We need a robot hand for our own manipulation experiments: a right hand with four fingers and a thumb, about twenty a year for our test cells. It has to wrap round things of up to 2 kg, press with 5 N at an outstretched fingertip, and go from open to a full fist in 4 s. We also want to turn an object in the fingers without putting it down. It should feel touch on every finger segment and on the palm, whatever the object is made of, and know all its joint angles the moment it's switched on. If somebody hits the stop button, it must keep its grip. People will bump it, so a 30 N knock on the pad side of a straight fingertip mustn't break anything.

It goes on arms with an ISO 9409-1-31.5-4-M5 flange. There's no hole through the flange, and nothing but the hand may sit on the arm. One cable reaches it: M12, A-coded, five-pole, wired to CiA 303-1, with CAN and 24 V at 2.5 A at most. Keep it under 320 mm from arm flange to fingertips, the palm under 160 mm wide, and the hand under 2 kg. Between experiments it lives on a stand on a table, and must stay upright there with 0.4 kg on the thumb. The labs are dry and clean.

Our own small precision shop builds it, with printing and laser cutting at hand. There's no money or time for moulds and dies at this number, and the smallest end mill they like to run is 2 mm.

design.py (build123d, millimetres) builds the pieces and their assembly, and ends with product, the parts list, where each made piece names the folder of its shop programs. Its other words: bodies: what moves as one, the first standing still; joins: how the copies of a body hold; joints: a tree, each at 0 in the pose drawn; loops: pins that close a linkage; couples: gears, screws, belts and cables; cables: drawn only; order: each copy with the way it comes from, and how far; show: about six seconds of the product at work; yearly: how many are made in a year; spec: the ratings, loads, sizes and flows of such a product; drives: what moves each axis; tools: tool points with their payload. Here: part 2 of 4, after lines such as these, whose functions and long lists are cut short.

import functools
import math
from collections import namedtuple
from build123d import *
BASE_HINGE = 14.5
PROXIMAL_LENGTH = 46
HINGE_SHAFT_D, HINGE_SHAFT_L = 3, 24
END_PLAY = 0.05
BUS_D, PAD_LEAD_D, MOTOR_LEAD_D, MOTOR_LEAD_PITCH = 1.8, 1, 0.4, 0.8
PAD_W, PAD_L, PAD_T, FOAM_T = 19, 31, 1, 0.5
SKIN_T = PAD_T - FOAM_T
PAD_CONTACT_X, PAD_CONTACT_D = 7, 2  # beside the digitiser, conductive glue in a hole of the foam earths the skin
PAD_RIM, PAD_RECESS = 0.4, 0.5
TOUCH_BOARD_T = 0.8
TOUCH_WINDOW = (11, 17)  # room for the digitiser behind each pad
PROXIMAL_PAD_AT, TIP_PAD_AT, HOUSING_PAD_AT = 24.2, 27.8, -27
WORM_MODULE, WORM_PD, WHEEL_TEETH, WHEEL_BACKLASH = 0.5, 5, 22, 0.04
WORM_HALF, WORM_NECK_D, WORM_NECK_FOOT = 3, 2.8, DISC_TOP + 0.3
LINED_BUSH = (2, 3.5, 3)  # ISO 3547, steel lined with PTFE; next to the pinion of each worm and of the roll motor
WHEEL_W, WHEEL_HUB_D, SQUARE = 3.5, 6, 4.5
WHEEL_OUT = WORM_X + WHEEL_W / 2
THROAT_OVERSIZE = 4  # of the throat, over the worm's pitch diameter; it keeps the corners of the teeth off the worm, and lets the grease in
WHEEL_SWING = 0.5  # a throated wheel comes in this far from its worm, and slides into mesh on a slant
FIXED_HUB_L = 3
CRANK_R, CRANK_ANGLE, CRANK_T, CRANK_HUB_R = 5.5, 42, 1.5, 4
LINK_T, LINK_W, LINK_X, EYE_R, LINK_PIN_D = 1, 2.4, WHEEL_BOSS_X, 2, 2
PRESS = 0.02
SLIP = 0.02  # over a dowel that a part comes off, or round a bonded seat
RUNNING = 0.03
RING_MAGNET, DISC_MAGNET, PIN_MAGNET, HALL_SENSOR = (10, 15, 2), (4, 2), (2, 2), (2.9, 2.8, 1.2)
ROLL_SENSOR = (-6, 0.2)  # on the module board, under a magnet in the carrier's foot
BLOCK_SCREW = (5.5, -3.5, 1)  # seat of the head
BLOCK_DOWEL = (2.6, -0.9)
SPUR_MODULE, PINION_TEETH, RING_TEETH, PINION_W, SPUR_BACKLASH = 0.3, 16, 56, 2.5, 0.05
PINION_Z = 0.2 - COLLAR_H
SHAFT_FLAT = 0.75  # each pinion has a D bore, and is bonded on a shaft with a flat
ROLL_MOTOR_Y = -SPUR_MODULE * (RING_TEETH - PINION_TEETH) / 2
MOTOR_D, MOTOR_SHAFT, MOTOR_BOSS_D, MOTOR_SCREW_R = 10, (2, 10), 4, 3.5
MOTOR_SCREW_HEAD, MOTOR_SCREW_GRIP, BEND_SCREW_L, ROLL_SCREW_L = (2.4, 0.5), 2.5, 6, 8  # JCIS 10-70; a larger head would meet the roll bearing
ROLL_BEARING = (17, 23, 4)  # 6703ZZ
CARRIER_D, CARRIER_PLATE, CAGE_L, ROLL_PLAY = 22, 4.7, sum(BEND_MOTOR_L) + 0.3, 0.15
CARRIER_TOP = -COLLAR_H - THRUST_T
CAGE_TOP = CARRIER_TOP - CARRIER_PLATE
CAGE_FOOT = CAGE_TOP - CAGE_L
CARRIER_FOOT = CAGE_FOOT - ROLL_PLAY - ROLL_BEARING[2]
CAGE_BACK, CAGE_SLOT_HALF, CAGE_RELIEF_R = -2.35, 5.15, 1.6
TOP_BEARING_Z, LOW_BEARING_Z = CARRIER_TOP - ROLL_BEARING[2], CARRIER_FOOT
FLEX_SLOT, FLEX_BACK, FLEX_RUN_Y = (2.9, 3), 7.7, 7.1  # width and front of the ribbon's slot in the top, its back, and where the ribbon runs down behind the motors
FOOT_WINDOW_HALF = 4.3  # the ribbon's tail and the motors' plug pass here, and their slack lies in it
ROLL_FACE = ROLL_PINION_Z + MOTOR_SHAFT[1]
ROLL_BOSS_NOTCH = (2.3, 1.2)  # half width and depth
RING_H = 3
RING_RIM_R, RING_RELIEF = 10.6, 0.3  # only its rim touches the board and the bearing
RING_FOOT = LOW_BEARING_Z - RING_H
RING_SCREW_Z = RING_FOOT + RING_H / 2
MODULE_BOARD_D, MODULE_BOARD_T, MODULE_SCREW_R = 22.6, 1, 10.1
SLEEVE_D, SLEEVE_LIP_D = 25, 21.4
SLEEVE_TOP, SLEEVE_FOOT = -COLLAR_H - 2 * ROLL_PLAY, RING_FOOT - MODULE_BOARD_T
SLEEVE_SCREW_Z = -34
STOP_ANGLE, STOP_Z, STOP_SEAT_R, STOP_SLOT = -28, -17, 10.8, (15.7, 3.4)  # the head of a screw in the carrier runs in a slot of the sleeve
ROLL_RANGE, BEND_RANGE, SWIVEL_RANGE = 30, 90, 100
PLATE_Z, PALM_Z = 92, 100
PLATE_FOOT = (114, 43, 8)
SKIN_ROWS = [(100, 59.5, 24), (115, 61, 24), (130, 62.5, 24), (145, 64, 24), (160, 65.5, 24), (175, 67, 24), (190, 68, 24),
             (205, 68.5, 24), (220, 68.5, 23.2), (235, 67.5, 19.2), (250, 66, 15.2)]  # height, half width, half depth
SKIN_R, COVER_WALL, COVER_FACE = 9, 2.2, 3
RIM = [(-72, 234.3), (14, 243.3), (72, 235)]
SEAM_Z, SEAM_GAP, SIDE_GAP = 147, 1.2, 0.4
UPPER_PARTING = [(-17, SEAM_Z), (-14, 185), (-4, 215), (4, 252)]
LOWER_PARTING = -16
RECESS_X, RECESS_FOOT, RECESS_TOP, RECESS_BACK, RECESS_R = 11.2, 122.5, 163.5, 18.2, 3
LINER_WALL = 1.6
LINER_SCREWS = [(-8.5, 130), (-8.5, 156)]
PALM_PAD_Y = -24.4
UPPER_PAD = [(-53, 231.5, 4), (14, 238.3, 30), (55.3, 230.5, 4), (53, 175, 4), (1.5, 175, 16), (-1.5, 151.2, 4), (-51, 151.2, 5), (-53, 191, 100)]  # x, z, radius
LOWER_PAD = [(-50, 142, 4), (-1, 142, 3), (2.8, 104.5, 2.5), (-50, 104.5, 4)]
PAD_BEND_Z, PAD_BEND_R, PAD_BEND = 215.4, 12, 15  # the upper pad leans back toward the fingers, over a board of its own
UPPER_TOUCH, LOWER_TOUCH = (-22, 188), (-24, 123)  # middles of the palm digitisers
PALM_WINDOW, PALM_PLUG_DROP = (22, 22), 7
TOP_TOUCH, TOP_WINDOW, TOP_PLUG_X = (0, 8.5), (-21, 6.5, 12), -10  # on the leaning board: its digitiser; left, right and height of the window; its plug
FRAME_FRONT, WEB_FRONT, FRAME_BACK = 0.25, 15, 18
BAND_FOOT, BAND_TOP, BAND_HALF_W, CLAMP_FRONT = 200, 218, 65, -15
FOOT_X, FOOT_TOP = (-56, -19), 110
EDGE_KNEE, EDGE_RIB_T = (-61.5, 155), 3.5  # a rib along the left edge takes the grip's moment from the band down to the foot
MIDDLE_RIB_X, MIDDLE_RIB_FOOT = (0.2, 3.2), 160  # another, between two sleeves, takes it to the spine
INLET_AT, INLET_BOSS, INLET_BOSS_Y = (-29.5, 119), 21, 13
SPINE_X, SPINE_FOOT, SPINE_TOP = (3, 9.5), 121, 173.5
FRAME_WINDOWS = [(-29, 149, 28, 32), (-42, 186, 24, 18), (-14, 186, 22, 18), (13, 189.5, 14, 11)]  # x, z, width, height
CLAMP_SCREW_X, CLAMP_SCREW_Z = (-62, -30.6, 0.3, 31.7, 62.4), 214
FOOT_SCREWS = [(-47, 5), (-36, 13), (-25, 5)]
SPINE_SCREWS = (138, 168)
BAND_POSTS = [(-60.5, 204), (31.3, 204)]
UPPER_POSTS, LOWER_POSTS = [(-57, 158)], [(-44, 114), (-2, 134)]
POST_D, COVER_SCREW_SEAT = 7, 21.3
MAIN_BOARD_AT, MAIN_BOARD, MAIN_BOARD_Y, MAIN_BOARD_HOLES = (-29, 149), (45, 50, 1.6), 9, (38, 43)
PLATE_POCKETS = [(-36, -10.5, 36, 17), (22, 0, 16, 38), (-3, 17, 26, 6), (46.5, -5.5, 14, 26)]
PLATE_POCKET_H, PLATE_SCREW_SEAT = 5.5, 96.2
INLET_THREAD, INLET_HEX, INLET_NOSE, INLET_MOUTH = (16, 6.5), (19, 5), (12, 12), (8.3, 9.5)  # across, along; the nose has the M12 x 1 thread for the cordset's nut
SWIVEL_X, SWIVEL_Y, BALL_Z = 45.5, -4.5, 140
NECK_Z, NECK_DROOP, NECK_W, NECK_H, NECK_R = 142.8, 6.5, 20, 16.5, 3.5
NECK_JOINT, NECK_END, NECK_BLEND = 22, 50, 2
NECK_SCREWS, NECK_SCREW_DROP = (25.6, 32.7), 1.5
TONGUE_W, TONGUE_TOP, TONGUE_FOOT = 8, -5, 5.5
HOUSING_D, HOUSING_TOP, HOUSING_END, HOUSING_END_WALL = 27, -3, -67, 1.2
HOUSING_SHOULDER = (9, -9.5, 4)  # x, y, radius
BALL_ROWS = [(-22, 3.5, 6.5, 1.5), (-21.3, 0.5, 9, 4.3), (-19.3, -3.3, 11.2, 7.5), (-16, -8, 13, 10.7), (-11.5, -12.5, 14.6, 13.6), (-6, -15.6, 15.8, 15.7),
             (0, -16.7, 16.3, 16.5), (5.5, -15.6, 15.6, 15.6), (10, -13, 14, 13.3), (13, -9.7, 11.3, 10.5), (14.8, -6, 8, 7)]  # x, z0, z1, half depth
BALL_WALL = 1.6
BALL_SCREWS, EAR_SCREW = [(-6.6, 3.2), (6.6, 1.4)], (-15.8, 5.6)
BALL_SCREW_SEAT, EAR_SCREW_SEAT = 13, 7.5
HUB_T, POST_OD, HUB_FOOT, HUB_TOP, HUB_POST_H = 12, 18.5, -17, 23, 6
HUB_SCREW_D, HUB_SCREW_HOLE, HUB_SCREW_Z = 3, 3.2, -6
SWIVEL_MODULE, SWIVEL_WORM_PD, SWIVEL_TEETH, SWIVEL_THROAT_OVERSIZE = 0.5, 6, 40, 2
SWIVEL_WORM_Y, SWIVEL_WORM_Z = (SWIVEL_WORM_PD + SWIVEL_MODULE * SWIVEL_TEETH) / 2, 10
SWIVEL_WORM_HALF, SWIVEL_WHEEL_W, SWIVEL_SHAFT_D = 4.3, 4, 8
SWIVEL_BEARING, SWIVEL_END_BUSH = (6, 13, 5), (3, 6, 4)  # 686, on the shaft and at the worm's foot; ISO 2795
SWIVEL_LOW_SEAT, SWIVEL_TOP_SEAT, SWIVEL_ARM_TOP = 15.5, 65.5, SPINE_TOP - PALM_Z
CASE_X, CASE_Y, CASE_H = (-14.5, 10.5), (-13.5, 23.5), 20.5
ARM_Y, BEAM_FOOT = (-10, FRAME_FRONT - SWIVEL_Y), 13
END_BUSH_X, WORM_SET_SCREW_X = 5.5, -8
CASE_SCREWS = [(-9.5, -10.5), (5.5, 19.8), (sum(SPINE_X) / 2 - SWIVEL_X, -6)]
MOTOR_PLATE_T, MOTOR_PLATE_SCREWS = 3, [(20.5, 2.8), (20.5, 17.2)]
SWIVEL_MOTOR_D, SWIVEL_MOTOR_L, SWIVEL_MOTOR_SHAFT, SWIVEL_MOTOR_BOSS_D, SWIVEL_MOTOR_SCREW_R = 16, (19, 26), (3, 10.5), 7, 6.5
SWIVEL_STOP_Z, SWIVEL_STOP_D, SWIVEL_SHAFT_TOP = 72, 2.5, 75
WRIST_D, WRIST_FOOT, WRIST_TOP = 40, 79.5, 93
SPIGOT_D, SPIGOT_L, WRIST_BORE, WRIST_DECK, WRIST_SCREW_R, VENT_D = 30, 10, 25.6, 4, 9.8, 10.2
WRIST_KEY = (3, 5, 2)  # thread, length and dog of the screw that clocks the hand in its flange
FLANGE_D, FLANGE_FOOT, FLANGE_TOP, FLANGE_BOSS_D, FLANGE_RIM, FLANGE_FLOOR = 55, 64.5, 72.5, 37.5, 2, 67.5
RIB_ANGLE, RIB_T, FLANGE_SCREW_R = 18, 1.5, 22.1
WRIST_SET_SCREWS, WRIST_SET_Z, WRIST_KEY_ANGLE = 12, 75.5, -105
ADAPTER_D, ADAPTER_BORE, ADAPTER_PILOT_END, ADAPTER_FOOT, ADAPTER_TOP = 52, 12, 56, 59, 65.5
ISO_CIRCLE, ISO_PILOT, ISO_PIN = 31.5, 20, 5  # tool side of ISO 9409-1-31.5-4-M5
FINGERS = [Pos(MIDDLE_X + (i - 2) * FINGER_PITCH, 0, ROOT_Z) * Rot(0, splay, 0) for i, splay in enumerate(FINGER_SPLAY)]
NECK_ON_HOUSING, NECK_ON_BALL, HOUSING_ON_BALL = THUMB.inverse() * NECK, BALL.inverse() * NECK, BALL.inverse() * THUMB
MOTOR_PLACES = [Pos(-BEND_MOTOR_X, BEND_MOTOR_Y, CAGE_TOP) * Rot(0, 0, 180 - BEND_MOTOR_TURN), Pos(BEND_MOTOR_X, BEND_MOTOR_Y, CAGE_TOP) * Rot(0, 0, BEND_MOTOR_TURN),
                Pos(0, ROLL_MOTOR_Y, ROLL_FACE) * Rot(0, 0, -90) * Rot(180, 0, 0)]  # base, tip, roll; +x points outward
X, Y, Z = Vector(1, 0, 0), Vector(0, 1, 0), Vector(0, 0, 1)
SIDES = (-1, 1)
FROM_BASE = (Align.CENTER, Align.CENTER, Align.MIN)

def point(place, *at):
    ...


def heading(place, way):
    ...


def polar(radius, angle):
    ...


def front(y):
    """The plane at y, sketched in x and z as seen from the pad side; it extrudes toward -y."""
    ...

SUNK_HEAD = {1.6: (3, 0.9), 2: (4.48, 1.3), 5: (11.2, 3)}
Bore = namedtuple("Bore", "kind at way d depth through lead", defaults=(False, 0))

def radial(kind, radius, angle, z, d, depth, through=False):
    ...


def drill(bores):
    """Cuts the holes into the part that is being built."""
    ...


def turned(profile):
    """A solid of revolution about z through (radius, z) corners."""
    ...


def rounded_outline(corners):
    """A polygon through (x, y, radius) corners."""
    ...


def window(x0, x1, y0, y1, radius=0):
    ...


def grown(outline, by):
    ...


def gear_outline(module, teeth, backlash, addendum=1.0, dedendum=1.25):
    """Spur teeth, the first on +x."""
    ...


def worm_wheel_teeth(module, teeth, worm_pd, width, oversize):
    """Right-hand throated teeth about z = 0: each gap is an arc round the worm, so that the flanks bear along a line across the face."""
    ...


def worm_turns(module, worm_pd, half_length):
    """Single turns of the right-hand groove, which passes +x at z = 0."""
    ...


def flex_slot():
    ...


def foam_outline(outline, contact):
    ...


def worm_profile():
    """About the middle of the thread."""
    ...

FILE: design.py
def make_finger_worm():
    with BuildPart() as worm:
        add(turned(worm_profile()))
        for turn in worm_turns(WORM_MODULE, WORM_PD, WORM_HALF):
            add(turn, mode=Mode.SUBTRACT)
        extrude(Pos(0, 0, PINION_Z + PINION_W - BASE_HINGE) * window(SHAFT_FLAT, WORM_PD, -WORM_PD, WORM_PD), -2 * PINION_W, mode=Mode.SUBTRACT)
    return worm.part


def finger_wheel(hub_length, square):
    """About the middle of its teeth, with the square hub on +z. It is run in with its worm."""
    with BuildPart() as wheel:
        add(worm_wheel_teeth(WORM_MODULE, WHEEL_TEETH, WORM_PD, WHEEL_W, THROAT_OVERSIZE))
        with BuildSketch(Plane.XY.offset(WHEEL_W / 2)):
            Circle(WHEEL_HUB_D / 2)
            Rectangle(square, square, mode=Mode.INTERSECT)
        extrude(amount=hub_length)
        Hole((HINGE_SHAFT_D + RUNNING) / 2)
    return wheel.part


def make_fixed_worm_wheel():
    return finger_wheel(FIXED_HUB_L, SQUARE - RUNNING)


def make_free_worm_wheel():
    return finger_wheel(CRANK_T, SQUARE + PRESS)


def pinion_bore():
    with BuildSketch() as bore:
        Circle(MOTOR_SHAFT[0] / 2 + SLIP)
        add(window(SHAFT_FLAT + SLIP, WORM_PD, -WORM_PD, WORM_PD), mode=Mode.SUBTRACT)
    return bore.sketch


def make_pinion():
    with BuildPart() as pinion:
        extrude(gear_outline(SPUR_MODULE, PINION_TEETH, SPUR_BACKLASH), PINION_W, dir=Z)
        extrude(pinion_bore(), PINION_W, dir=Z, mode=Mode.SUBTRACT)
    return pinion.part


def crank_outline():
    with BuildSketch() as outline:
        Circle(CRANK_HUB_R)
        SlotCenterPoint((CRANK_R / 2, 0), (CRANK_R, 0), 2 * EYE_R)  # a straight arm clears the worm with both hinges fully bent
        fillet([v for v in outline.vertices() if abs(math.hypot(v.X, v.Y) - CRANK_HUB_R) < 0.01 and abs(v.Y) > 1], 1)
    return outline.sketch


CRANK_BORES = [Bore("ream", (CRANK_R, 0, CRANK_T), -Z, LINK_PIN_D, CRANK_T, True)]


def make_crank():
    with BuildPart() as crank:
        extrude(crank_outline(), CRANK_T, dir=Z)
        Box(SQUARE, SQUARE, 4 * CRANK_T, mode=Mode.SUBTRACT)
        drill(CRANK_BORES)
    return crank.part


def crank_pin_profile():
    r, end = (LINK_PIN_D + PRESS) / 2, LINK_X + LINK_T - WHEEL_OUT
    return [(0, 0), (r - 0.15, 0), (r, 0.2), (r, end - 0.15), (r - 0.15, end), (0, end)]


def make_crank_pin():
    return turned(crank_pin_profile())


def link_outline():
    with BuildSketch() as outline:
        with Locations((0, 0), (PROXIMAL_LENGTH, 0)):
            Circle(EYE_R)
        Rectangle(PROXIMAL_LENGTH, LINK_W, align=(Align.MIN, Align.CENTER))
        fillet([v for v in outline.vertices() if abs(abs(v.Y) - LINK_W / 2) < 0.01], 1)
    return outline.sketch


LINK_BORES = [Bore("ream", (x, 0, LINK_T), -Z, LINK_PIN_D + 0.05, LINK_T, True) for x in (0, PROXIMAL_LENGTH)]


def make_link():
    with BuildPart() as link:
        extrude(link_outline(), LINK_T, dir=Z)
        drill(LINK_BORES)
    return link.part


# ---------------------------------------------------------------- roll drive
def carrier_profile():
    r, journal, shoulder = CARRIER_D / 2, ROLL_BEARING[0] / 2, ROLL_BEARING[0] / 2 + 1
    return [(0, CARRIER_FOOT), (journal - 0.3, CARRIER_FOOT), (journal, CARRIER_FOOT + 0.3), (journal, CAGE_FOOT), (shoulder, CAGE_FOOT), (r, CAGE_FOOT + 0.35), (r, STOP_Z - 3), (STOP_SEAT_R, STOP_Z - 2.5),
            (STOP_SEAT_R, TOP_BEARING_Z - 0.2), (shoulder, TOP_BEARING_Z), (journal, TOP_BEARING_Z), (journal, CARRIER_TOP - 0.3), (journal - 0.3, CARRIER_TOP), (0, CARRIER_TOP)]


MOTOR_SCREW_SEATS = [motor * Pos(0, 0, length - MOTOR_SCREW_GRIP) for motor, length in zip(MOTOR_PLACES, (BEND_SCREW_L, BEND_SCREW_L, ROLL_SCREW_L))]
ROLL_BUSH_BORE = Bore("ream", (0, ROLL_MOTOR_Y, CARRIER_FOOT), Z, LINED_BUSH[1], ROLL_FACE - ROLL_BOSS_NOTCH[1] - CARRIER_FOOT, True, 0.15)
CARRIER_BORES = [
    *(Bore("drill", point(seat, 0, s * MOTOR_SCREW_R, 0), heading(seat, -Z), 1.7, (seat.position - motor.position).length, True) for motor, seat in zip(MOTOR_PLACES, MOTOR_SCREW_SEATS) for s in SIDES),
    *(Bore("tap", (s * BLOCK_SCREW[0], BLOCK_SCREW[1], CARRIER_TOP), -Z, 1.6, CARRIER_PLATE + 0.4, True) for s in SIDES),
    *(Bore("ream", (s * BLOCK_DOWEL[0], BLOCK_DOWEL[1], CARRIER_TOP), -Z, 2, 3.6, lead=0.2) for s in SIDES),
    Bore("flat", (*ROLL_SENSOR, CARRIER_FOOT), Z, PIN_MAGNET[0] + 0.05, PIN_MAGNET[1]),
    radial("tap", STOP_SEAT_R, STOP_ANGLE, STOP_Z, 1.6, 3.1)]


def make_motor_carrier():
    """A cage for three motors between two bearing journals; each motor goes in sideways. The roll motor's shaft runs in two bushes, which carry its pinion's side load."""
    head, (notch_half, notch_depth) = MOTOR_SCREW_HEAD[0] / 2 + 0.1, ROLL_BOSS_NOTCH
    with BuildPart() as carrier:
        add(turned(carrier_profile()))
        extrude(front(CAGE_BACK) * window(-CARRIER_D, CARRIER_D, CAGE_FOOT, CAGE_TOP), -CARRIER_D, mode=Mode.SUBTRACT)
        with BuildSketch(front(CAGE_BACK)):
            add(window(-CAGE_SLOT_HALF, CAGE_SLOT_HALF, ROLL_FACE, CAGE_TOP))
            with Locations(*((s * CAGE_SLOT_HALF, z) for s in SIDES for z in (ROLL_FACE + CAGE_RELIEF_R, CAGE_TOP - CAGE_RELIEF_R))):
                Circle(CAGE_RELIEF_R)
            add(window(-notch_half, notch_half, ROLL_FACE - notch_depth, CAGE_TOP, 1.05))
        extrude(amount=CARRIER_D, mode=Mode.SUBTRACT)
        for motor, width in zip(MOTOR_PLACES, (MOTOR_BOSS_D + 0.1, MOTOR_BOSS_D + 0.1, MOTOR_SHAFT[0] + 0.2)):  # ways in for the bosses and the roll shaft
            with BuildSketch(Plane(motor)):
                SlotCenterPoint((MOTOR_D / 2, 0), (0, 0), width)
            extrude(amount=MOTOR_SHAFT[1], mode=Mode.SUBTRACT)
        for seat in MOTOR_SCREW_SEATS[:2]:  # rooms of the screws' heads
            extrude(Plane(seat) * window(-head, MOTOR_D, -MOTOR_SCREW_R - head, MOTOR_SCREW_R + head, head), CARRIER_PLATE, mode=Mode.SUBTRACT)
        with BuildSketch(Plane(MOTOR_SCREW_SEATS[2])):
            with Locations(*((0, s * MOTOR_SCREW_R) for s in SIDES)):
                SlotCenterPoint((MOTOR_D / 2, 0), (0, 0), 2 * head)
        extrude(amount=CARRIER_PLATE, mode=Mode.SUBTRACT)
        extrude(Pos(0, 0, CAGE_TOP) * flex_slot(), CARRIER_PLATE, mode=Mode.SUBTRACT)
        extrude(Pos(0, 0, CARRIER_FOOT) * rounded_outline([(s * FOOT_WINDOW_HALF, y, r) for s in SIDES for y, r in ((CAGE_BACK + 0.3, 1.6), (FLEX_BACK, 4))[::s]]), CAGE_FOOT - CARRIER_FOOT, mode=Mode.SUBTRACT)
        drill([ROLL_BUSH_BORE, *CARRIER_BORES])
    return carrier.part


def sleeve_profile():
    r, bore, lip, seat = SLEEVE_D / 2, ROLL_BEARING[1] / 2, SLEEVE_LIP_D / 2, TOP_BEARING_Z + ROLL_BEARING[2]
    return [(bore + 0.3, SLEEVE_FOOT), (r - 0.2, SLEEVE_FOOT), (r, SLEEVE_FOOT + 0.2), (r, SLEEVE_TOP - 0.3), (r - 0.3, SLEEVE_TOP), (lip, SLEEVE_TOP), (lip, seat), (bore, seat), (bore, SLEEVE_FOOT + 0.5)]


SLEEVE_BORES = [*(radial("tap", SLEEVE_D / 2, a, SLEEVE_SCREW_Z, 1.6, 1.2, True) for a in (0, 180)),  # three turns only: the thumb housing's screws are keys, and see 25 N of shear
                radial("drill", SLEEVE_D / 2, 90, SLEEVE_SCREW_Z, 1.7, 1.2, True),
                *(radial("drill", SLEEVE_D / 2, a, RING_SCREW_Z, 1.7, 1.2, True) for a in (0, 180)),
                *(radial("sink", SLEEVE_D / 2, a, RING_SCREW_Z, SUNK_HEAD[1.6][0], 0.15) for a in (0, 180))]


def make_sleeve():
    with BuildPart() as sleeve:
        add(turned(sleeve_profile()))
        with BuildSketch(Plane((0, 0, STOP_Z), x_dir=polar(1, STOP_ANGLE + 90), z_dir=polar(1, STOP_ANGLE))):
            SlotOverall(*STOP_SLOT)
        extrude(amount=SLEEVE_D, mode=Mode.SUBTRACT)
        drill(SLEEVE_BORES)
    return sleeve.part


RING_TIP_R = SPUR_MODULE * (RING_TEETH / 2 - 0.7)
RING_BORES = [*(radial("tap", ROLL_BEARING[1] / 2, a, RING_SCREW_Z - RING_FOOT, 1.6, 3.6, True) for a in (0, 180)),
              *(Bore("tap", (0, s * MODULE_SCREW_R, 0), Z, 1.6, RING_H, True) for s in SIDES)]


def ring_gear_profile():
    r, top = ROLL_BEARING[1] / 2 - 0.01, RING_H - RING_RELIEF
    return [(RING_TIP_R, RING_RELIEF), (RING_RIM_R, RING_RELIEF), (RING_RIM_R, 0), (r, 0), (r, top), (r - RING_RELIEF, RING_H), (RING_RIM_R, RING_H), (RING_RIM_R, top), (RING_TIP_R, top)]


def ring_gear_hole():
    return gear_outline(SPUR_MODULE, RING_TEETH, -0.03, addendum=1.25, dedendum=0.8)


def make_ring_gear():
    """Closes the sleeve, holds the lower bearing and carries the module board."""
    with BuildPart() as ring:
        add(turned(ring_gear_profile()))
        extrude(ring_gear_hole(), RING_H, dir=Z, mode=Mode.SUBTRACT)
        drill(RING_BORES)
    return ring.part


def module_board_outline():
    with BuildSketch() as outline:
        Circle(MODULE_BOARD_D / 2)
        for s in SIDES:
            SlotCenterPoint((0, s * (MODULE_SCREW_R + 2)), (0, s * MODULE_SCREW_R), 1.8, mode=Mode.SUBTRACT)
    return outline.sketch


def make_module_board():
    with BuildPart() as board:
        extrude(module_board_outline(), MODULE_BOARD_T, dir=Z)
    return board.part


# ---------------------------------------------------------------- thumb housing, in the thumb module's frame
def neck_screw(place, along, across):
    return point(place, across, NECK_SCREW_DROP, along)


def housing_bores(side):
    wall = (side * HOUSING_D / 2, 0, SLEEVE_SCREW_Z)
    bores = [Bore("drill", wall, -side * X, 1.7, 1.2, True), Bore("sink", wall, -side * X, SUNK_HEAD[1.6][0], 0.1)]
    if side < 0:
        return bores + [Bore("tap", neck_screw(NECK_ON_HOUSING, s, -TONGUE_W / 2), -X, 2, (NECK_W - TONGUE_W) / 2, True) for s in NECK_SCREWS]
    return bores + [*(Bore("flat", neck_screw(NECK_ON_HOUSING, s, NECK_W / 2 + NECK_BLEND), -X, 4.1, 2 + NECK_BLEND) for s in NECK_SCREWS),
                    *(Bore("drill", neck_screw(NECK_ON_HOUSING, s, TONGUE_W / 2), X, 2.2, (NECK_W - TONGUE_W) / 2, True) for s in NECK_SCREWS)]


def housing_half(side):
    (x, y, radius), r, bore, floor = HOUSING_SHOULDER, HOUSING_D / 2, SLEEVE_D / 2, HOUSING_END + HOUSING_END_WALL
    lean = math.degrees(math.atan2(y, x) + math.acos((r - radius) / math.hypot(x, y)))
    shoulder = polar(radius, lean)
    neck_side = Plane(NECK_ON_HOUSING * Location(Plane.YZ))
    with BuildPart() as half:
        with BuildSketch(Plane.XY.offset(HOUSING_TOP)):
            with BuildLine():
                Line((0, -r), (x, -r))
                RadiusArc((x, -r), (x + shoulder[0], y + shoulder[1]), -radius)
                Line((x + shoulder[0], y + shoulder[1]), polar(r, lean))
                RadiusArc(polar(r, lean), (0, r), -r)
                mirror(about=Plane.YZ)
            make_face()
        extrude(amount=HOUSING_TOP - HOUSING_END + NECK_H, dir=-Z)  # overlong, so that the blend runs all round the neck
        with BuildSketch(Plane(NECK_ON_HOUSING).offset(NECK_JOINT)) as neck:
            RectangleRounded(NECK_W, NECK_H, NECK_R)
        extrude(amount=NECK_END - NECK_JOINT)
        fillet(half.edges(Select.NEW), NECK_BLEND)
        split(bisect_by=Plane.XY.offset(HOUSING_END))
        extrude(neck.sketch, NECK_END - NECK_JOINT)
        split(bisect_by=Plane.YZ, keep=Keep.TOP if side > 0 else Keep.BOTTOM)
        revolve(Plane.XZ * rounded_outline([(0, floor, 0), (bore, floor, 2.1), (bore, 0, 0), (0, 0, 0)]), Axis.Z, mode=Mode.SUBTRACT)
        extrude(neck_side * window(TONGUE_TOP, TONGUE_FOOT, 0, 44, 2.1), side * TONGUE_W / 2, mode=Mode.SUBTRACT)
        extrude(Plane.YZ * window(-r - 1, -bore + 2, *(HOUSING_PAD_AT + s * TOUCH_WINDOW[1] / 2 for s in SIDES)), side * TOUCH_WINDOW[0] / 2, mode=Mode.SUBTRACT)
        if side > 0:  # ways of the thumb's cable and of the pad's lead
            extrude(neck_side * window(3.7, 6.9, 0, 34.5, 1.55), 7.2, mode=Mode.SUBTRACT)
            extrude(Plane.YZ * window(-bore, -bore + 3.2, floor, HOUSING_PAD_AT, 1.55), 7.2, mode=Mode.SUBTRACT)
            extrude(Plane.YZ * window(-bore - 4, -bore + 3.2, floor, floor + 3.2, 1.55), 7.2, mode=Mode.SUBTRACT)
        drill(housing_bores(side))
    return half.part


def make_thumb_housing_front():
    return housing_half(1)


def make_thumb_housing_back():
    return housing_half(-1)

# ---------------------------------------------------------------- thumb swivel, about the middle of the ball
HUB_BORES = [Bore("ream", (0, 0, HUB_TOP), -Z, SWIVEL_SHAFT_D, HUB_TOP - HUB_FOOT, True, 0.5),
             Bore("drill", (0, -HUB_T / 2, HUB_SCREW_Z), Y, HUB_SCREW_HOLE, HUB_T, True, 0.3),
             *(Bore("tap", (x, -HUB_T / 2, z), Y, 1.6, HUB_T, True) for x, z in BALL_SCREWS),
             Bore("tap", (EAR_SCREW[0], -HUB_T / 2, EAR_SCREW[1]), Y, 2, HUB_T, True),
             *(Bore("drill", neck_screw(NECK_ON_BALL, s, TONGUE_W / 2), Y, 2.2, TONGUE_W, True) for s in NECK_SCREWS)]


def hub_side(gap=0.0):
    """The hub's plate and its ear, in x and z."""
    with BuildSketch() as outline:
        add(window(-POST_OD / 2 - gap, POST_OD / 2 + gap, HUB_FOOT, HUB_TOP))
        SlotCenterPoint((EAR_SCREW[0] / 2, EAR_SCREW[1]), EAR_SCREW, 5 + 2 * gap)
    return outline.sketch


def make_swivel_hub():
    with BuildPart() as hub:
        extrude(front(0) * hub_side(), HUB_T / 2, both=True)
        extrude(Plane(NECK_ON_BALL) * window(-TONGUE_W / 2, TONGUE_W / 2, TONGUE_TOP + RUNNING, TONGUE_FOOT - RUNNING), NECK_END)
        split(bisect_by=Plane(point(HOUSING_ON_BALL, 0, -HOUSING_D / 2 + 0.4, 0), z_dir=heading(HOUSING_ON_BALL, -Y)))
        for z, way in ((HUB_FOOT, 1), (HUB_TOP, -1)):  # round posts at both ends
            with BuildSketch(Plane.XY.offset(z)):
                Rectangle(POST_OD + 1, POST_OD + 1)
            extrude(amount=way * HUB_POST_H, mode=Mode.SUBTRACT)
            with BuildSketch(Plane.XY.offset(z)):
                Circle(POST_OD / 2)
            extrude(amount=way * HUB_POST_H)
        with BuildSketch(Plane.XY.offset(HUB_FOOT)):  # seat of the ring magnet
            Circle((RING_MAGNET[1] + 0.1) / 2)
        extrude(amount=RING_MAGNET[2], mode=Mode.SUBTRACT)
        drill(HUB_BORES)
    return hub.part


@functools.cache
def ball_body(wall):
    rows = [row for row in BALL_ROWS if not wall or row[3] > 4 * wall]
    return Solid.make_loft([Wire([Plane((x, 0, (z0 + z1) / 2), x_dir=Z, z_dir=X) * Edge.make_ellipse((z1 - z0) / 2 - 1.2 * wall, half - 1.2 * wall - 0.01)]) for x, z0, z1, half in rows])


def swivel_shell(side):
    """side: -1 toward the palm's face."""
    screws = [*((at, 1.8, 3.3, BALL_SCREW_SEAT) for at in BALL_SCREWS), (EAR_SCREW, 2.3, 5, EAR_SCREW_SEAT)]
    with BuildPart() as shell:
        add(ball_body(0))
        with BuildSketch(Plane(NECK_ON_BALL).offset(8)):
            RectangleRounded(NECK_W, NECK_H, NECK_R - 1.5)
        extrude(amount=NECK_JOINT - 8.2)
        add(ball_body(BALL_WALL), mode=Mode.SUBTRACT)
        with BuildSketch(Plane(NECK_ON_BALL).offset(6)):
            RectangleRounded(NECK_W - 2.6, NECK_H - 2.6, 1)
        extrude(amount=NECK_JOINT, mode=Mode.SUBTRACT)
        for (x, z), _, head, seat in screws:  # bosses that stand on the hub
            with BuildSketch(front(side * HUB_T / 2)):
                with Locations((x, z)):
                    Circle(min(head / 2 + 0.8, 3))
            extrude(amount=-side * (seat + 0.7 - HUB_T / 2))
        split(bisect_by=front(side * 0.05), keep=Keep.TOP if side < 0 else Keep.BOTTOM)
        extrude(front(0) * hub_side(0.3), HUB_T / 2, both=True, mode=Mode.SUBTRACT)
        for z, way in ((HUB_FOOT, 1), (HUB_TOP, -1)):
            with BuildSketch(Plane.XY.offset(z)):
                Circle(POST_OD / 2 + 0.5)
            extrude(amount=way * (HUB_POST_H + 4), mode=Mode.SUBTRACT)
        for (x, z), shank, head, seat in screws:
            drill([Bore("flat", (x, side * seat, z), side * Y, head, 10), Bore("flat", (x, side * seat, z), -side * Y, shank, seat - HUB_T / 2)])
        if side < 0:  # the thumb's cable dives in here; it is laid in from the split line, with its plugs on
            with BuildSketch(Plane(point(NECK_ON_BALL, 6, -14, 13), x_dir=heading(NECK_ON_BALL, X), z_dir=heading(NECK_ON_BALL, Vector(0, 1, 0.3)))):
                Circle(2.25)
                Rectangle(NECK_W / 2, BUS_D + 0.6, align=(Align.MAX, Align.CENTER))
            extrude(amount=10, mode=Mode.SUBTRACT)
    return shell.part


def make_swivel_shell_front():
    return swivel_shell(-1)


def make_swivel_shell_back():
    return swivel_shell(1)


# ---------------------------------------------------------------- swivel drive, about the foot of the swivel axis
SPINE = [x - SWIVEL_X for x in SPINE_X]
WORM_AXIS = (SWIVEL_WORM_Y, SWIVEL_WORM_Z)
SWIVEL_BRACKET_BORES = [
    Bore("ream", (0, 0, SWIVEL_ARM_TOP), -Z, SWIVEL_BEARING[1] + SLIP, SWIVEL_ARM_TOP - SWIVEL_LOW_SEAT),
    Bore("drill", (0, 0, SWIVEL_LOW_SEAT - 1), Z, 11, 1, True),
    Bore("ream", (CASE_X[0], *WORM_AXIS), X, SWIVEL_BEARING[1] + SLIP, SWIVEL_BEARING[2], lead=0.3),
    Bore("flat", (CASE_X[0], *WORM_AXIS), X, 8.4, END_BUSH_X - CASE_X[0]),
    Bore("ream", (CASE_X[0], *WORM_AXIS), X, SWIVEL_END_BUSH[1], END_BUSH_X + SWIVEL_END_BUSH[2] - CASE_X[0]),
    Bore("drill", (CASE_X[0], *WORM_AXIS), X, 4, CASE_X[1] - CASE_X[0], True),
    *(Bore("tap", (CASE_X[0], y, z), X, 2, 5.8) for y, z in MOTOR_PLATE_SCREWS),
    *(Bore("tap", (x, y, 0), Z, 3, 7) for x, y in CASE_SCREWS),
    *(Bore("tap", (sum(SPINE) / 2, ARM_Y[1], z - PALM_Z), -Y, 3, 8.2) for z in SPINE_SCREWS),
    *(Bore("tap", (SPINE[1], y - SWIVEL_Y, z - PALM_Z), -X, 2, SPINE[1] - SPINE[0], True) for y, z in LINER_SCREWS)]


def make_swivel_bracket():
    """One C-shaped piece carries both bearings of the shaft and both of the worm."""
    stop = lambda angle, side, reach: tuple(a + b for a, b in zip(polar(reach, angle), polar(SWIVEL_STOP_D / 2, angle + side * 90)))
    with BuildPart() as bracket:
        with BuildSketch(front(ARM_Y[1])):
            add(window(SPINE[0], 0, 0, SWIVEL_ARM_TOP))
            add(window(SPINE[1], 9, CASE_H, SWIVEL_TOP_SEAT), mode=Mode.SUBTRACT)
            add(window(SPINE[1], CASE_X[0], -9, BEAM_FOOT, 3.1), mode=Mode.SUBTRACT)
            with Locations((SPINE[1] + 2.1, CASE_H + 2.1), (SPINE[1] + 2.1, SWIVEL_TOP_SEAT - 2.1)):  # reliefs for the liner's corners
                Circle(3.1, mode=Mode.SUBTRACT)
        extrude(amount=ARM_Y[1] - ARM_Y[0])
        extrude(rounded_outline([(CASE_X[0], CASE_Y[0], 0), (CASE_X[1], CASE_Y[0], 4), (CASE_X[1], CASE_Y[1], 4), (CASE_X[0], CASE_Y[1], 0)]), CASE_H)
        with BuildSketch(Plane.XY.offset(SWIVEL_TOP_SEAT)):
            Circle(-ARM_Y[0])
        extrude(amount=SWIVEL_ARM_TOP - SWIVEL_TOP_SEAT)
        with BuildSketch():  # room of the wheel
            with Locations((0, -WHEEL_SWING / 2)):
                Circle(SWIVEL_MODULE * (SWIVEL_TEETH / 2 + 2))
            Rectangle(2 * CASE_X[1], 11, align=(Align.MIN, Align.CENTER))
        extrude(amount=SWIVEL_LOW_SEAT - 1, mode=Mode.SUBTRACT)
        with BuildSketch(Plane.XY.offset(SWIVEL_TOP_SEAT + SWIVEL_BEARING[2])):  # sector in which the stop pin swings
            Polygon(stop(-SWIVEL_RANGE - 2, -1, 0), stop(-SWIVEL_RANGE - 2, -1, 20), polar(30, -SWIVEL_RANGE / 2), stop(2, 1, 20), stop(2, 1, 0), align=None)
        extrude(amount=SWIVEL_BEARING[2], dir=Z, mode=Mode.SUBTRACT)
        drill(SWIVEL_BRACKET_BORES)
    return bracket.part


SWIVEL_WHEEL_FOOT = SWIVEL_WORM_Z - SWIVEL_WHEEL_W / 2
SWIVEL_SQUARE_R = 0.5  # a sharp corner would crack the wheel in the quench
SWIVEL_SHAFT_BORES = [Bore("tap", (0, -SWIVEL_SHAFT_D / 2, BALL_Z + HUB_SCREW_Z - PALM_Z), Y, HUB_SCREW_D, SWIVEL_SHAFT_D, True),
                      Bore("ream", (SWIVEL_BEARING[0] / 2, 0, SWIVEL_STOP_Z), -X, SWIVEL_STOP_D + SLIP, SWIVEL_BEARING[0], True),
                      Bore("tap", (0, 0, SWIVEL_WHEEL_FOOT + 0.2), Z, 2.5, 6)]


def swivel_shaft_profile():
    r, journal, foot, top = (SWIVEL_SHAFT_D - PRESS) / 2, SWIVEL_BEARING[0] / 2, SWIVEL_WHEEL_FOOT + 0.2, SWIVEL_SHAFT_TOP
    return [(0, foot), (journal - 0.3, foot), (journal, foot + 0.3), (journal, CASE_H), (r - 0.3, CASE_H), (r, CASE_H + 0.3), (r, SWIVEL_TOP_SEAT), (journal, SWIVEL_TOP_SEAT),
            (journal, top - 0.3), (journal - 0.3, top), (0, top)]


def make_swivel_shaft():
    with BuildPart() as shaft:
        add(turned(swivel_shaft_profile()))
        with BuildSketch():
            Circle(SWIVEL_SHAFT_D)
            RectangleRounded(SQUARE - RUNNING, SQUARE - RUNNING, SWIVEL_SQUARE_R, mode=Mode.SUBTRACT)
        extrude(amount=SWIVEL_LOW_SEAT + 0.2, mode=Mode.SUBTRACT)
        drill(SWIVEL_SHAFT_BORES)
    return shaft.part


SWIVEL_WHEEL_HUB = (8, SWIVEL_LOW_SEAT - SWIVEL_WORM_Z)


def swivel_wheel_hole():
    with BuildSketch() as hole:
        RectangleRounded(SQUARE, SQUARE, SWIVEL_SQUARE_R)
    return hole.sketch


def make_swivel_worm_wheel():
    with BuildPart() as wheel:
        add(worm_wheel_teeth(SWIVEL_MODULE, SWIVEL_TEETH, SWIVEL_WORM_PD, SWIVEL_WHEEL_W, SWIVEL_THROAT_OVERSIZE))
        Cylinder(SWIVEL_WHEEL_HUB[0] / 2, SWIVEL_WHEEL_HUB[1], align=FROM_BASE)
        extrude(swivel_wheel_hole(), 2 * SWIVEL_WHEEL_W, both=True, mode=Mode.SUBTRACT)
    return wheel.part


SWIVEL_WORM_BORES = [Bore("ream", (0, 0, CASE_X[0]), Z, SWIVEL_MOTOR_SHAFT[0], 8, lead=0.3),
                     Bore("tap", (SWIVEL_WORM_PD / 2 + SWIVEL_MODULE, 0, WORM_SET_SCREW_X), -X, 2, 2.5, True)]


def swivel_worm_profile():
    big, small, tip = SWIVEL_BEARING[0] / 2, (SWIVEL_END_BUSH[0] - SLIP) / 2, SWIVEL_WORM_PD / 2 + SWIVEL_MODULE
    neck, foot, half = 2.3, CASE_X[0], SWIVEL_WORM_HALF
    collar, shoulder = foot + SWIVEL_BEARING[2], END_BUSH_X - END_PLAY
    end = shoulder + SWIVEL_END_BUSH[2]
    return [(0, foot), (big - 0.3, foot), (big, foot + 0.3), (big, collar), (tip, collar), (tip, collar + 3.3), (neck, collar + 3.3), (neck, -half), (tip, 0.8 - half), (tip, half - 0.8),
            (neck, half), (neck, shoulder), (small, shoulder), (small, end - 0.3), (small - 0.3, end), (0, end)]


def make_swivel_worm():
    with BuildPart() as worm:
        add(turned(swivel_worm_profile()))
        for turn in worm_turns(SWIVEL_MODULE, SWIVEL_WORM_PD, SWIVEL_WORM_HALF - 0.5):
            add(turn, mode=Mode.SUBTRACT)
        drill(SWIVEL_WORM_BORES)
    return worm.part


def motor_plate_outline():
    with BuildSketch() as outline:
        add(window(ARM_Y[1] + 0.3, CASE_Y[1], 0.3, CASE_H - 0.3, 1.5))
        with Locations(WORM_AXIS):
            Circle(SWIVEL_MOTOR_BOSS_D / 2 + 0.9, mode=Mode.SUBTRACT)
    return outline.sketch


SWIVEL_MOTOR_SCREWS = [(SWIVEL_WORM_Y, SWIVEL_WORM_Z + s * SWIVEL_MOTOR_SCREW_R) for s in SIDES]
MOTOR_PLATE_BORES = [*(Bore("drill", (*at, MOTOR_PLATE_T), -Z, 2.2, MOTOR_PLATE_T, True) for at in MOTOR_PLATE_SCREWS),
                     *(Bore("drill", (*at, MOTOR_PLATE_T), -Z, 1.7, MOTOR_PLATE_T, True) for at in SWIVEL_MOTOR_SCREWS),
                     *(Bore("sink", (*at, MOTOR_PLATE_T), -Z, SUNK_HEAD[1.6][0], 0.15) for at in SWIVEL_MOTOR_SCREWS)]


def make_motor_plate():
    with BuildPart() as plate:
        extrude(motor_plate_outline(), MOTOR_PLATE_T, dir=Z)
        drill(MOTOR_PLATE_BORES)
    return plate.part


# ---------------------------------------------------------------- palm, in the product's frame
def saddles():
    return [finger * Pos(0, 0, SLEEVE_FOOT) * Solid.make_cylinder(SLEEVE_D / 2, -SLEEVE_FOOT) for finger in FINGERS]


MAIN_BOARD_SCREWS = [(MAIN_BOARD_AT[0] + i * MAIN_BOARD_HOLES[0] / 2, MAIN_BOARD_AT[1] + k * MAIN_BOARD_HOLES[1] / 2) for i in SIDES for k in SIDES]
SLEEVE_LOCK_SEAT = SLEEVE_D / 2 + 4  # the end of a screw from behind pegs each sleeve's height and turn
INLET_BORE = Bore("tap", (INLET_AT[0], FRAME_BACK, INLET_AT[1]), -Y, INLET_THREAD[0], FRAME_BACK - INLET_BOSS_Y, True)
FRAME_BORES = [
    *(Bore("tap", (x, FRAME_FRONT, CLAMP_SCREW_Z), Y, 2.5, 6) for x in CLAMP_SCREW_X),
    *(Bore("drill", (x, FRAME_BACK, z), -Y, 2.7, FRAME_BACK - FRAME_FRONT, True) for x, z in BAND_POSTS + UPPER_POSTS),
    *(Bore("drill", (x, FRAME_BACK, z), -Y, 2.7, FRAME_BACK - WEB_FRONT, True) for x, z in LOWER_POSTS),
    *(Bore("tap", (x, MAIN_BOARD_Y, z), Y, 2, 5.2) for x, z in MAIN_BOARD_SCREWS),
    *(Bore("drill", (sum(SPINE_X) / 2, FRAME_BACK, z), -Y, 3.4, FRAME_BACK - FRAME_FRONT, True) for z in SPINE_SCREWS),
    *(Bore("flat", point(f, 0, FRAME_BACK, SLEEVE_SCREW_Z), -Y, 3.2, FRAME_BACK - SLEEVE_LOCK_SEAT) for f in FINGERS),
    *(Bore("tap", point(f, 0, SLEEVE_LOCK_SEAT, SLEEVE_SCREW_Z), -Y, 1.6, SLEEVE_LOCK_SEAT - SLEEVE_D / 2 + 0.2, True) for f in FINGERS),
    *(Bore("tap", (x, y, PALM_Z), Z, 3, 7) for x, y in FOOT_SCREWS)]


def make_palm_frame():
    """A ribbed web with four saddles for the finger modules"""
    edge = [(-BAND_HALF_W, BAND_FOOT, 0), (*EDGE_KNEE, 20), (FOOT_X[0], FOOT_TOP, 0)]
    with BuildPart() as frame:
        with BuildSketch(front(FRAME_BACK)):
            add(rounded_outline([(FOOT_X[0], PALM_Z, 0), (FOOT_X[1], PALM_Z, 0), (FOOT_X[1], SPINE_FOOT, 5.5), (SPINE_X[1], SPINE_FOOT, 0), (SPINE_X[1], SPINE_TOP, 4.5), (46, BAND_FOOT, 4.5),
                                 (BAND_HALF_W, BAND_FOOT, 0), (BAND_HALF_W, BAND_TOP, 0), (-BAND_HALF_W, BAND_TOP, 0), *edge]))
            for x, z, w, h in FRAME_WINDOWS:
                with Locations((x, z)):
                    RectangleRounded(w, h, 5.2, mode=Mode.SUBTRACT)
        extrude(amount=FRAME_BACK - WEB_FRONT)
        with BuildSketch(front(WEB_FRONT)) as ribs:
            add(window(-BAND_HALF_W, BAND_HALF_W, BAND_FOOT, BAND_TOP))
            add(window(*FOOT_X, PALM_Z, FOOT_TOP))
            add(window(*SPINE_X, SPINE_FOOT, SPINE_TOP))
            add(window(*MIDDLE_RIB_X, MIDDLE_RIB_FOOT, BAND_FOOT))
            inner = [(FOOT_X[0] + EDGE_RIB_T, FOOT_TOP, 0), (EDGE_KNEE[0] + EDGE_RIB_T + 2, EDGE_KNEE[1] - 16, 20), (UPPER_POSTS[0][0] + 3, UPPER_POSTS[0][1], 10),
                     (EDGE_KNEE[0] + EDGE_RIB_T - 1, EDGE_KNEE[1] + 14, 20), (EDGE_RIB_T - BAND_HALF_W, BAND_FOOT, 0)]  # it swells under the cover's post
            add(rounded_outline(edge + inner))
            for corner in (inner[0], inner[-1], *((x, BAND_FOOT, 0) for x in MIDDLE_RIB_X), (SPINE_X[0], MIDDLE_RIB_FOOT, 0), (MIDDLE_RIB_X[1], SPINE_TOP, 0)):
                fillet(ribs.vertices().sort_by_distance(corner)[0], 2.6)
        extrude(amount=WEB_FRONT - FRAME_FRONT)
        extrude(front(WEB_FRONT) * window(FOOT_X[1] - INLET_BOSS, FOOT_X[1], PALM_Z, INLET_AT[1] + INLET_BOSS / 2), WEB_FRONT - INLET_BOSS_Y)
        with BuildSketch(front(WEB_FRONT)):
            with Locations(*MAIN_BOARD_SCREWS):
                Circle(2.5)
        extrude(amount=WEB_FRONT - MAIN_BOARD_Y)
        add(saddles(), mode=Mode.SUBTRACT)
        drill([INLET_BORE, *FRAME_BORES])
    return frame.part


CLAMP_BORES = [Bore("drill", (x, CLAMP_FRONT, z), Y, 2.7, -CLAMP_FRONT - FRAME_FRONT, True) for x, z in [*((x, CLAMP_SCREW_Z) for x in CLAMP_SCREW_X), *BAND_POSTS]]


def make_clamp_bar():
    with BuildPart() as bar:
        extrude(front(-FRAME_FRONT) * window(-BAND_HALF_W, BAND_HALF_W, BAND_FOOT, BAND_TOP, 1), -CLAMP_FRONT - FRAME_FRONT)
        add(saddles(), mode=Mode.SUBTRACT)
        drill(CLAMP_BORES)
    return bar.part


PLATE_SCREWS = [*FOOT_SCREWS, *((SWIVEL_X + x, SWIVEL_Y + y) for x, y in CASE_SCREWS)]
WRIST_SCREWS = [polar(WRIST_SCREW_R, 90 * k) for k in range(4)]
PLATE_BORES = [*(Bore("flat", (x, y, PLATE_Z), Z, 6, PLATE_SCREW_SEAT - PLATE_Z) for x, y in PLATE_SCREWS),
               *(Bore("drill", (x, y, PLATE_Z), Z, 3.4, PALM_Z - PLATE_Z, True) for x, y in PLATE_SCREWS),
               *(Bore("tap", (x, y, WRIST_TOP), Z, 3, PALM_Z - WRIST_TOP, True) for x, y in WRIST_SCREWS),
               Bore("drill", (0, 0, PALM_Z), -Z, VENT_D, PALM_Z - WRIST_TOP, True, 0.5)]


def make_base_plate():
    with BuildPart() as plate:
        with BuildSketch(Plane.XY.offset(PLATE_Z)):
            RectangleRounded(*PLATE_FOOT)
        with BuildSketch(Plane.XY.offset(PALM_Z)):
            RectangleRounded(2 * SKIN_ROWS[0][1], 2 * SKIN_ROWS[0][2], SKIN_R)
        loft()
        with BuildSketch(Plane.XY.offset(PALM_Z)):
            for x, y, w, h in PLATE_POCKETS:
                with Locations((x, y)):
                    RectangleRounded(w, h, min(3.2, h / 2 - 0.5))
        extrude(amount=-PLATE_POCKET_H, mode=Mode.SUBTRACT)
        with BuildSketch(Plane.XY.offset(PLATE_Z)):  # register of the wrist
            Circle(WRIST_D / 2)
        extrude(amount=WRIST_TOP - PLATE_Z, mode=Mode.SUBTRACT)
        drill(PLATE_BORES)
    return plate.part


@functools.cache
def palm_skin(inset=0.0):
    """The palm's outer body or, with an inset, the room inside the covers."""
    face = inset and inset + COVER_FACE - COVER_WALL
    rows = [(z - bool(inset) * (z == PALM_Z), w, d) for z, w, d in SKIN_ROWS]
    return Solid.make_loft([(Pos(0, 0, z) * window(inset - w, w - inset, face - d, d - inset, SKIN_R - inset)).face().outer_wire() for z, w, d in rows])


@functools.cache
def palm_shell():
    with BuildPart() as shell:
        add(palm_skin())
        add(palm_skin(COVER_WALL), mode=Mode.SUBTRACT)
        extrude(front(0) * rounded_outline([(*RIM[0], 0), (*RIM[1], 40), (*RIM[2], 0), (RIM[2][0], 260, 0), (RIM[0][0], 260, 0)]), 40, both=True, mode=Mode.SUBTRACT)
        extrude(front(RECESS_BACK) * window(RECESS_X, 90, RECESS_FOOT, RECESS_TOP, RECESS_R), 60, mode=Mode.SUBTRACT)
    return shell.part


def upper_side(gap):
    """All that lies in front of the upper cover's seam, in y and z."""
    with BuildSketch() as outline:
        with BuildLine():
            seam = Spline(*((y + gap, z + (SEAM_GAP / 2 - gap) * (z == SEAM_Z)) for y, z in UPPER_PARTING))
            Polyline(seam @ 1, (-40, (seam @ 1).Y), (-40, (seam @ 0).Y), seam @ 0)
        make_face()
    return outline.sketch


def upper_pad_side(inner, outer):
    """A layer of the upper pad in y and z, between two depths under its face."""
    centre = Vector(PALM_PAD_Y + PAD_BEND_R, PAD_BEND_Z)
    arc = lambda depth, angle: centre + Vector(*polar(PAD_BEND_R - depth, 180 - angle))
    beyond = Vector(*polar(30, 90 - PAD_BEND))
    with BuildSketch() as layer:
        with BuildLine():
            for depth in (inner, outer):
                Line((PALM_PAD_Y + depth, SEAM_Z), arc(depth, 0))
                ThreePointArc(arc(depth, 0), arc(depth, PAD_BEND / 2), arc(depth, PAD_BEND))
                Line(arc(depth, PAD_BEND), arc(depth, PAD_BEND) + beyond)
            Line((PALM_PAD_Y + inner, SEAM_Z), (PALM_PAD_Y + outer, SEAM_Z))
            Line(arc(inner, PAD_BEND) + beyond, arc(outer, PAD_BEND) + beyond)
        make_face()
    return layer.sketch


def palm_board_outline(corners, by=PAD_RIM):
    with BuildSketch() as outline:
        add(grown(rounded_outline(corners), by))
        add(window(-90, 90, PAD_BEND_Z - PAD_RIM + by, 260), mode=Mode.SUBTRACT)
    return outline.sketch


LEAN_FOOT = Vector(0, PALM_PAD_Y + PAD_BEND_R, PAD_BEND_Z) + Vector(0, *polar(PAD_BEND_R - PAD_T, 180 - PAD_BEND))
TOP_BOARD = Pos(LEAN_FOOT) * Rot(-PAD_BEND, 0, 0) * Location(Plane((0, 0, 0), x_dir=-X, z_dir=Y))  # under the foam, from where its bend ends; +z points into the palm


def top_board_outline(by=PAD_RIM):
    """The leaning end of the upper pad, seen from inside the palm."""
    with BuildSketch() as outline:
        add(grown(rounded_outline([(-x, (z - LEAN_FOOT.Z) / math.cos(math.radians(PAD_BEND)), r) for x, z, r in UPPER_PAD]), by))
        add(window(-90, 90, -90, PAD_RIM - by), mode=Mode.SUBTRACT)
    return outline.sketch


def post_solid(posts, end):
    """Posts from the face to y = end, each bored for a heat-set insert"""
    with BuildPart() as post:
        with BuildSketch(front(end)):
            with Locations(*posts):
                Circle(POST_D / 2)
        extrude(amount=end + SKIN_ROWS[0][2] - COVER_FACE + 0.6)
        drill([Bore("flat", (x, end, z), -Y, 3.5, 5) for x, z in posts])
    return post.part


def touch_seat(corners, middle):
    """The recess of a palm electrode board, and the window behind its digitiser."""
    with BuildPart() as seat:
        extrude(front(PALM_PAD_Y + PAD_T + TOUCH_BOARD_T) * palm_board_outline(corners, 2 * PAD_RIM), 4, dir=-Y)
        with BuildSketch(front(PALM_PAD_Y)):
            with Locations(middle):
                RectangleRounded(*PALM_WINDOW, 2)
        extrude(amount=-2 * COVER_FACE)
    return seat.part


def upper_pad_layer(inner, outer, outline):
    with BuildPart() as layer:
        extrude(Plane.YZ * upper_pad_side(inner, outer), 70, both=True)
        extrude(front(0) * outline, 40, dir=-Y, mode=Mode.INTERSECT)
    return layer.part


def make_upper_front_cover():
    with BuildPart() as cover:
        add(palm_shell())
        extrude(Plane.YZ * upper_side(0), 80, both=True, mode=Mode.INTERSECT)
        add(post_solid(BAND_POSTS, CLAMP_FRONT))
        add(post_solid(UPPER_POSTS, FRAME_FRONT))
        add(upper_pad_layer(PAD_T, -3, grown(rounded_outline(UPPER_PAD), 2 * PAD_RIM - 0.05)), mode=Mode.SUBTRACT)
        add(touch_seat(UPPER_PAD, UPPER_TOUCH), mode=Mode.SUBTRACT)
        extrude(Plane(TOP_BOARD).offset(TOUCH_BOARD_T) * top_board_outline(2 * PAD_RIM), -4, mode=Mode.SUBTRACT)  # recess and window of the leaning board
        extrude(Plane(TOP_BOARD) * window(-TOP_WINDOW[1], -TOP_WINDOW[0], *(TOP_TOUCH[1] + s * TOP_WINDOW[2] / 2 for s in SIDES), 2), 2 * COVER_FACE, mode=Mode.SUBTRACT)
    return cover.part


def make_lower_front_cover():
    with BuildPart() as cover:
        add(palm_shell())
        extrude(Plane.YZ * window(-40, LOWER_PARTING, PALM_Z - 1, SEAM_Z - SEAM_GAP / 2), 80, both=True, mode=Mode.INTERSECT)
        add(post_solid(LOWER_POSTS, WEB_FRONT))
        add(touch_seat(LOWER_PAD, LOWER_TOUCH), mode=Mode.SUBTRACT)
    return cover.part


COVER_SCREWS = BAND_POSTS + UPPER_POSTS + LOWER_POSTS


def make_back_cover():
    with BuildPart() as cover:
        add(palm_shell())
        extrude(Plane.YZ * upper_side(SIDE_GAP), 80, both=True, mode=Mode.SUBTRACT)
        extrude(Plane.YZ * window(-40, LOWER_PARTING + SIDE_GAP, PALM_Z - 1, SEAM_Z + SEAM_GAP), 80, both=True, mode=Mode.SUBTRACT)
        with BuildSketch(front(FRAME_BACK)):
            with Locations(*COVER_SCREWS):
                Circle(POST_D / 2)
        extrude(amount=FRAME_BACK - 22.6)
        for x, z in COVER_SCREWS:
            drill([Bore("flat", (x, COVER_SCREW_SEAT, z), Y, 5, 5), Bore("flat", (x, COVER_SCREW_SEAT, z), -Y, 2.8, COVER_SCREW_SEAT - FRAME_BACK)])
        drill([Bore("flat", INLET_BORE.at, Y, 1.2 * INLET_HEX[0], 10)])
    return cover.part


THUMB_CABLE_HOLE, THUMB_CABLE_HOLE_D = (54.5, -14.5), 6.5  # passes the cable's JST SH plug, 5.7 across its corners


def make_recess_liner():
    with BuildPart() as liner:
        left, back = RECESS_X - LINER_WALL - 0.1, RECESS_BACK + LINER_WALL
        extrude(Pos(0, 0, RECESS_FOOT - LINER_WALL) * rounded_outline([(left, -40, 0), (90, -40, 0), (90, back, 0), (left, back, 10 + LINER_WALL)]), RECESS_TOP - RECESS_FOOT + 2 * LINER_WALL)
        extrude(Pos(0, 0, RECESS_FOOT) * rounded_outline([(RECESS_X, -40, 0), (90, -40, 0), (90, RECESS_BACK, 0), (RECESS_X, RECESS_BACK, 10)]), RECESS_TOP - RECESS_FOOT, mode=Mode.SUBTRACT)
        add(palm_skin(COVER_WALL + 0.7), mode=Mode.INTERSECT)
        drill([Bore("flat", (SWIVEL_X, SWIVEL_Y, PALM_Z), Z, SWIVEL_SHAFT_D + 1, SWIVEL_ARM_TOP), Bore("flat", (*THUMB_CABLE_HOLE, RECESS_TOP), Z, THUMB_CABLE_HOLE_D, 2 * LINER_WALL)])
        for y, z in LINER_SCREWS:
            drill([Bore("flat", (RECESS_X, y, z), -X, 2.2, 3), Bore("sink", (RECESS_X, y, z), -X, SUNK_HEAD[2][0], 0)])
    return liner.part


def palm_foam_outline(corners, middle):
    return foam_outline(rounded_outline(corners), (middle[0] - PAD_CONTACT_X, middle[1]))


def make_upper_palm_pad():
    return upper_pad_layer(SKIN_T, 0, rounded_outline(UPPER_PAD))


def make_upper_palm_foam():
    return upper_pad_layer(PAD_T, SKIN_T, palm_foam_outline(UPPER_PAD, UPPER_TOUCH))


def make_lower_palm_pad():
    with BuildPart() as pad:
        extrude(rounded_outline(LOWER_PAD), SKIN_T)
    return pad.part


def make_lower_palm_foam():
    with BuildPart() as foam:
        extrude(palm_foam_outline(LOWER_PAD, LOWER_TOUCH), FOAM_T)
    return foam.part


def palm_touch_board(corners):
    """Seen from inside the palm."""
    with BuildPart() as board:
        extrude(palm_board_outline([(-x, z, r) for x, z, r in corners]), TOUCH_BOARD_T, dir=Z)
    return board.part


def make_upper_touch_board():
    return palm_touch_board(UPPER_PAD)


def make_lower_touch_board():
    return palm_touch_board(LOWER_PAD)


def make_top_touch_board():
    with BuildPart() as board:
        extrude(top_board_outline(), TOUCH_BOARD_T, dir=Z)
    return board.part


def make_main_board():
    with BuildPart() as board:
        with BuildSketch():
            RectangleRounded(*MAIN_BOARD[:2], 2)
            with GridLocations(*MAIN_BOARD_HOLES, 2, 2):
                Circle(1.1, mode=Mode.SUBTRACT)
        extrude(amount=MAIN_BOARD[2])
    return board.part


# ---------------------------------------------------------------- wrist and stand
WRIST_BORES = [*(Bore("drill", (x, y, WRIST_TOP), -Z, 3.4, WRIST_DECK, True) for x, y in WRIST_SCREWS),
               radial("ream", SPIGOT_D / 2, WRIST_KEY_ANGLE, WRIST_SET_Z, WRIST_KEY[2] + SLIP, 3, True)]


def wrist_neck_profile():
    r, spigot, foot, deck = (WRIST_D - RUNNING) / 2, (SPIGOT_D - RUNNING) / 2, WRIST_FOOT - SPIGOT_L, WRIST_TOP - WRIST_DECK
    return [(WRIST_BORE / 2, foot), (spigot - 0.5, foot), (spigot, foot + 0.5), (spigot, WRIST_FOOT), (r - 0.3, WRIST_FOOT), (r, WRIST_FOOT + 0.3), (r, WRIST_TOP - 0.3), (r - 0.3, WRIST_TOP),
            (VENT_D / 2, WRIST_TOP), (VENT_D / 2, deck), (WRIST_BORE / 2, deck)]


def make_wrist_neck():
    with BuildPart() as neck:
        add(turned(wrist_neck_profile()))
        drill(WRIST_BORES)
    return neck.part


WRIST_SET_ANGLES = [360 * k / WRIST_SET_SCREWS for k in range(WRIST_SET_SCREWS)]
FLANGE_SCREWS = [polar(FLANGE_SCREW_R, 45 + 90 * k) for k in range(4)]
FLANGE_DOWEL = polar(FLANGE_SCREW_R, 120)  # clocks the flange on the adapter
FLANGE_BORES = [*(radial("tap", FLANGE_BOSS_D / 2, a, WRIST_SET_Z, 2.5, 4.2, True) for a in WRIST_SET_ANGLES),
                radial("tap", FLANGE_BOSS_D / 2, WRIST_KEY_ANGLE, WRIST_SET_Z, WRIST_KEY[0], 4.2, True),
                Bore("ream", (*FLANGE_DOWEL, FLANGE_FLOOR), -Z, 3 + SLIP, FLANGE_FLOOR - ADAPTER_TOP, True),
                *(Bore("drill", (x, y, FLANGE_FLOOR), -Z, 3.4, FLANGE_FLOOR - ADAPTER_TOP, True) for x, y in FLANGE_SCREWS)]

def flange_profile():
    r, boss, bore = FLANGE_D / 2, FLANGE_BOSS_D / 2, SPIGOT_D / 2
    return [(bore, ADAPTER_TOP), (ADAPTER_D / 2, ADAPTER_TOP), (ADAPTER_D / 2, FLANGE_FOOT), (r - 0.3, FLANGE_FOOT), (r, FLANGE_FOOT + 0.3), (r, FLANGE_TOP - 0.3), (r - 0.3, FLANGE_TOP),
            (boss, FLANGE_TOP), (boss, WRIST_FOOT), (bore + 0.5, WRIST_FOOT), (bore, WRIST_FOOT - 0.5)]


def make_wrist_flange():
    with BuildPart() as flange:
        add(turned(flange_profile()))
        with BuildSketch(Plane.XY.offset(FLANGE_FLOOR)) as pockets:
            Circle(FLANGE_D / 2 - FLANGE_RIM)
            Circle(FLANGE_BOSS_D / 2 + 0.1, mode=Mode.SUBTRACT)
            for angle in (RIB_ANGLE, -RIB_ANGLE, 90 + RIB_ANGLE, 90 - RIB_ANGLE):
                Rectangle(FLANGE_D, RIB_T, rotation=angle, mode=Mode.SUBTRACT)
            fillet(pockets.vertices(), 2.1)
        extrude(amount=FLANGE_TOP - FLANGE_FLOOR, mode=Mode.SUBTRACT)
        drill(FLANGE_BORES)
    return flange.part


ISO_SCREWS, ISO_PIN_AT = [polar(ISO_CIRCLE / 2, 90 * k) for k in range(4)], polar(ISO_CIRCLE / 2, 45)
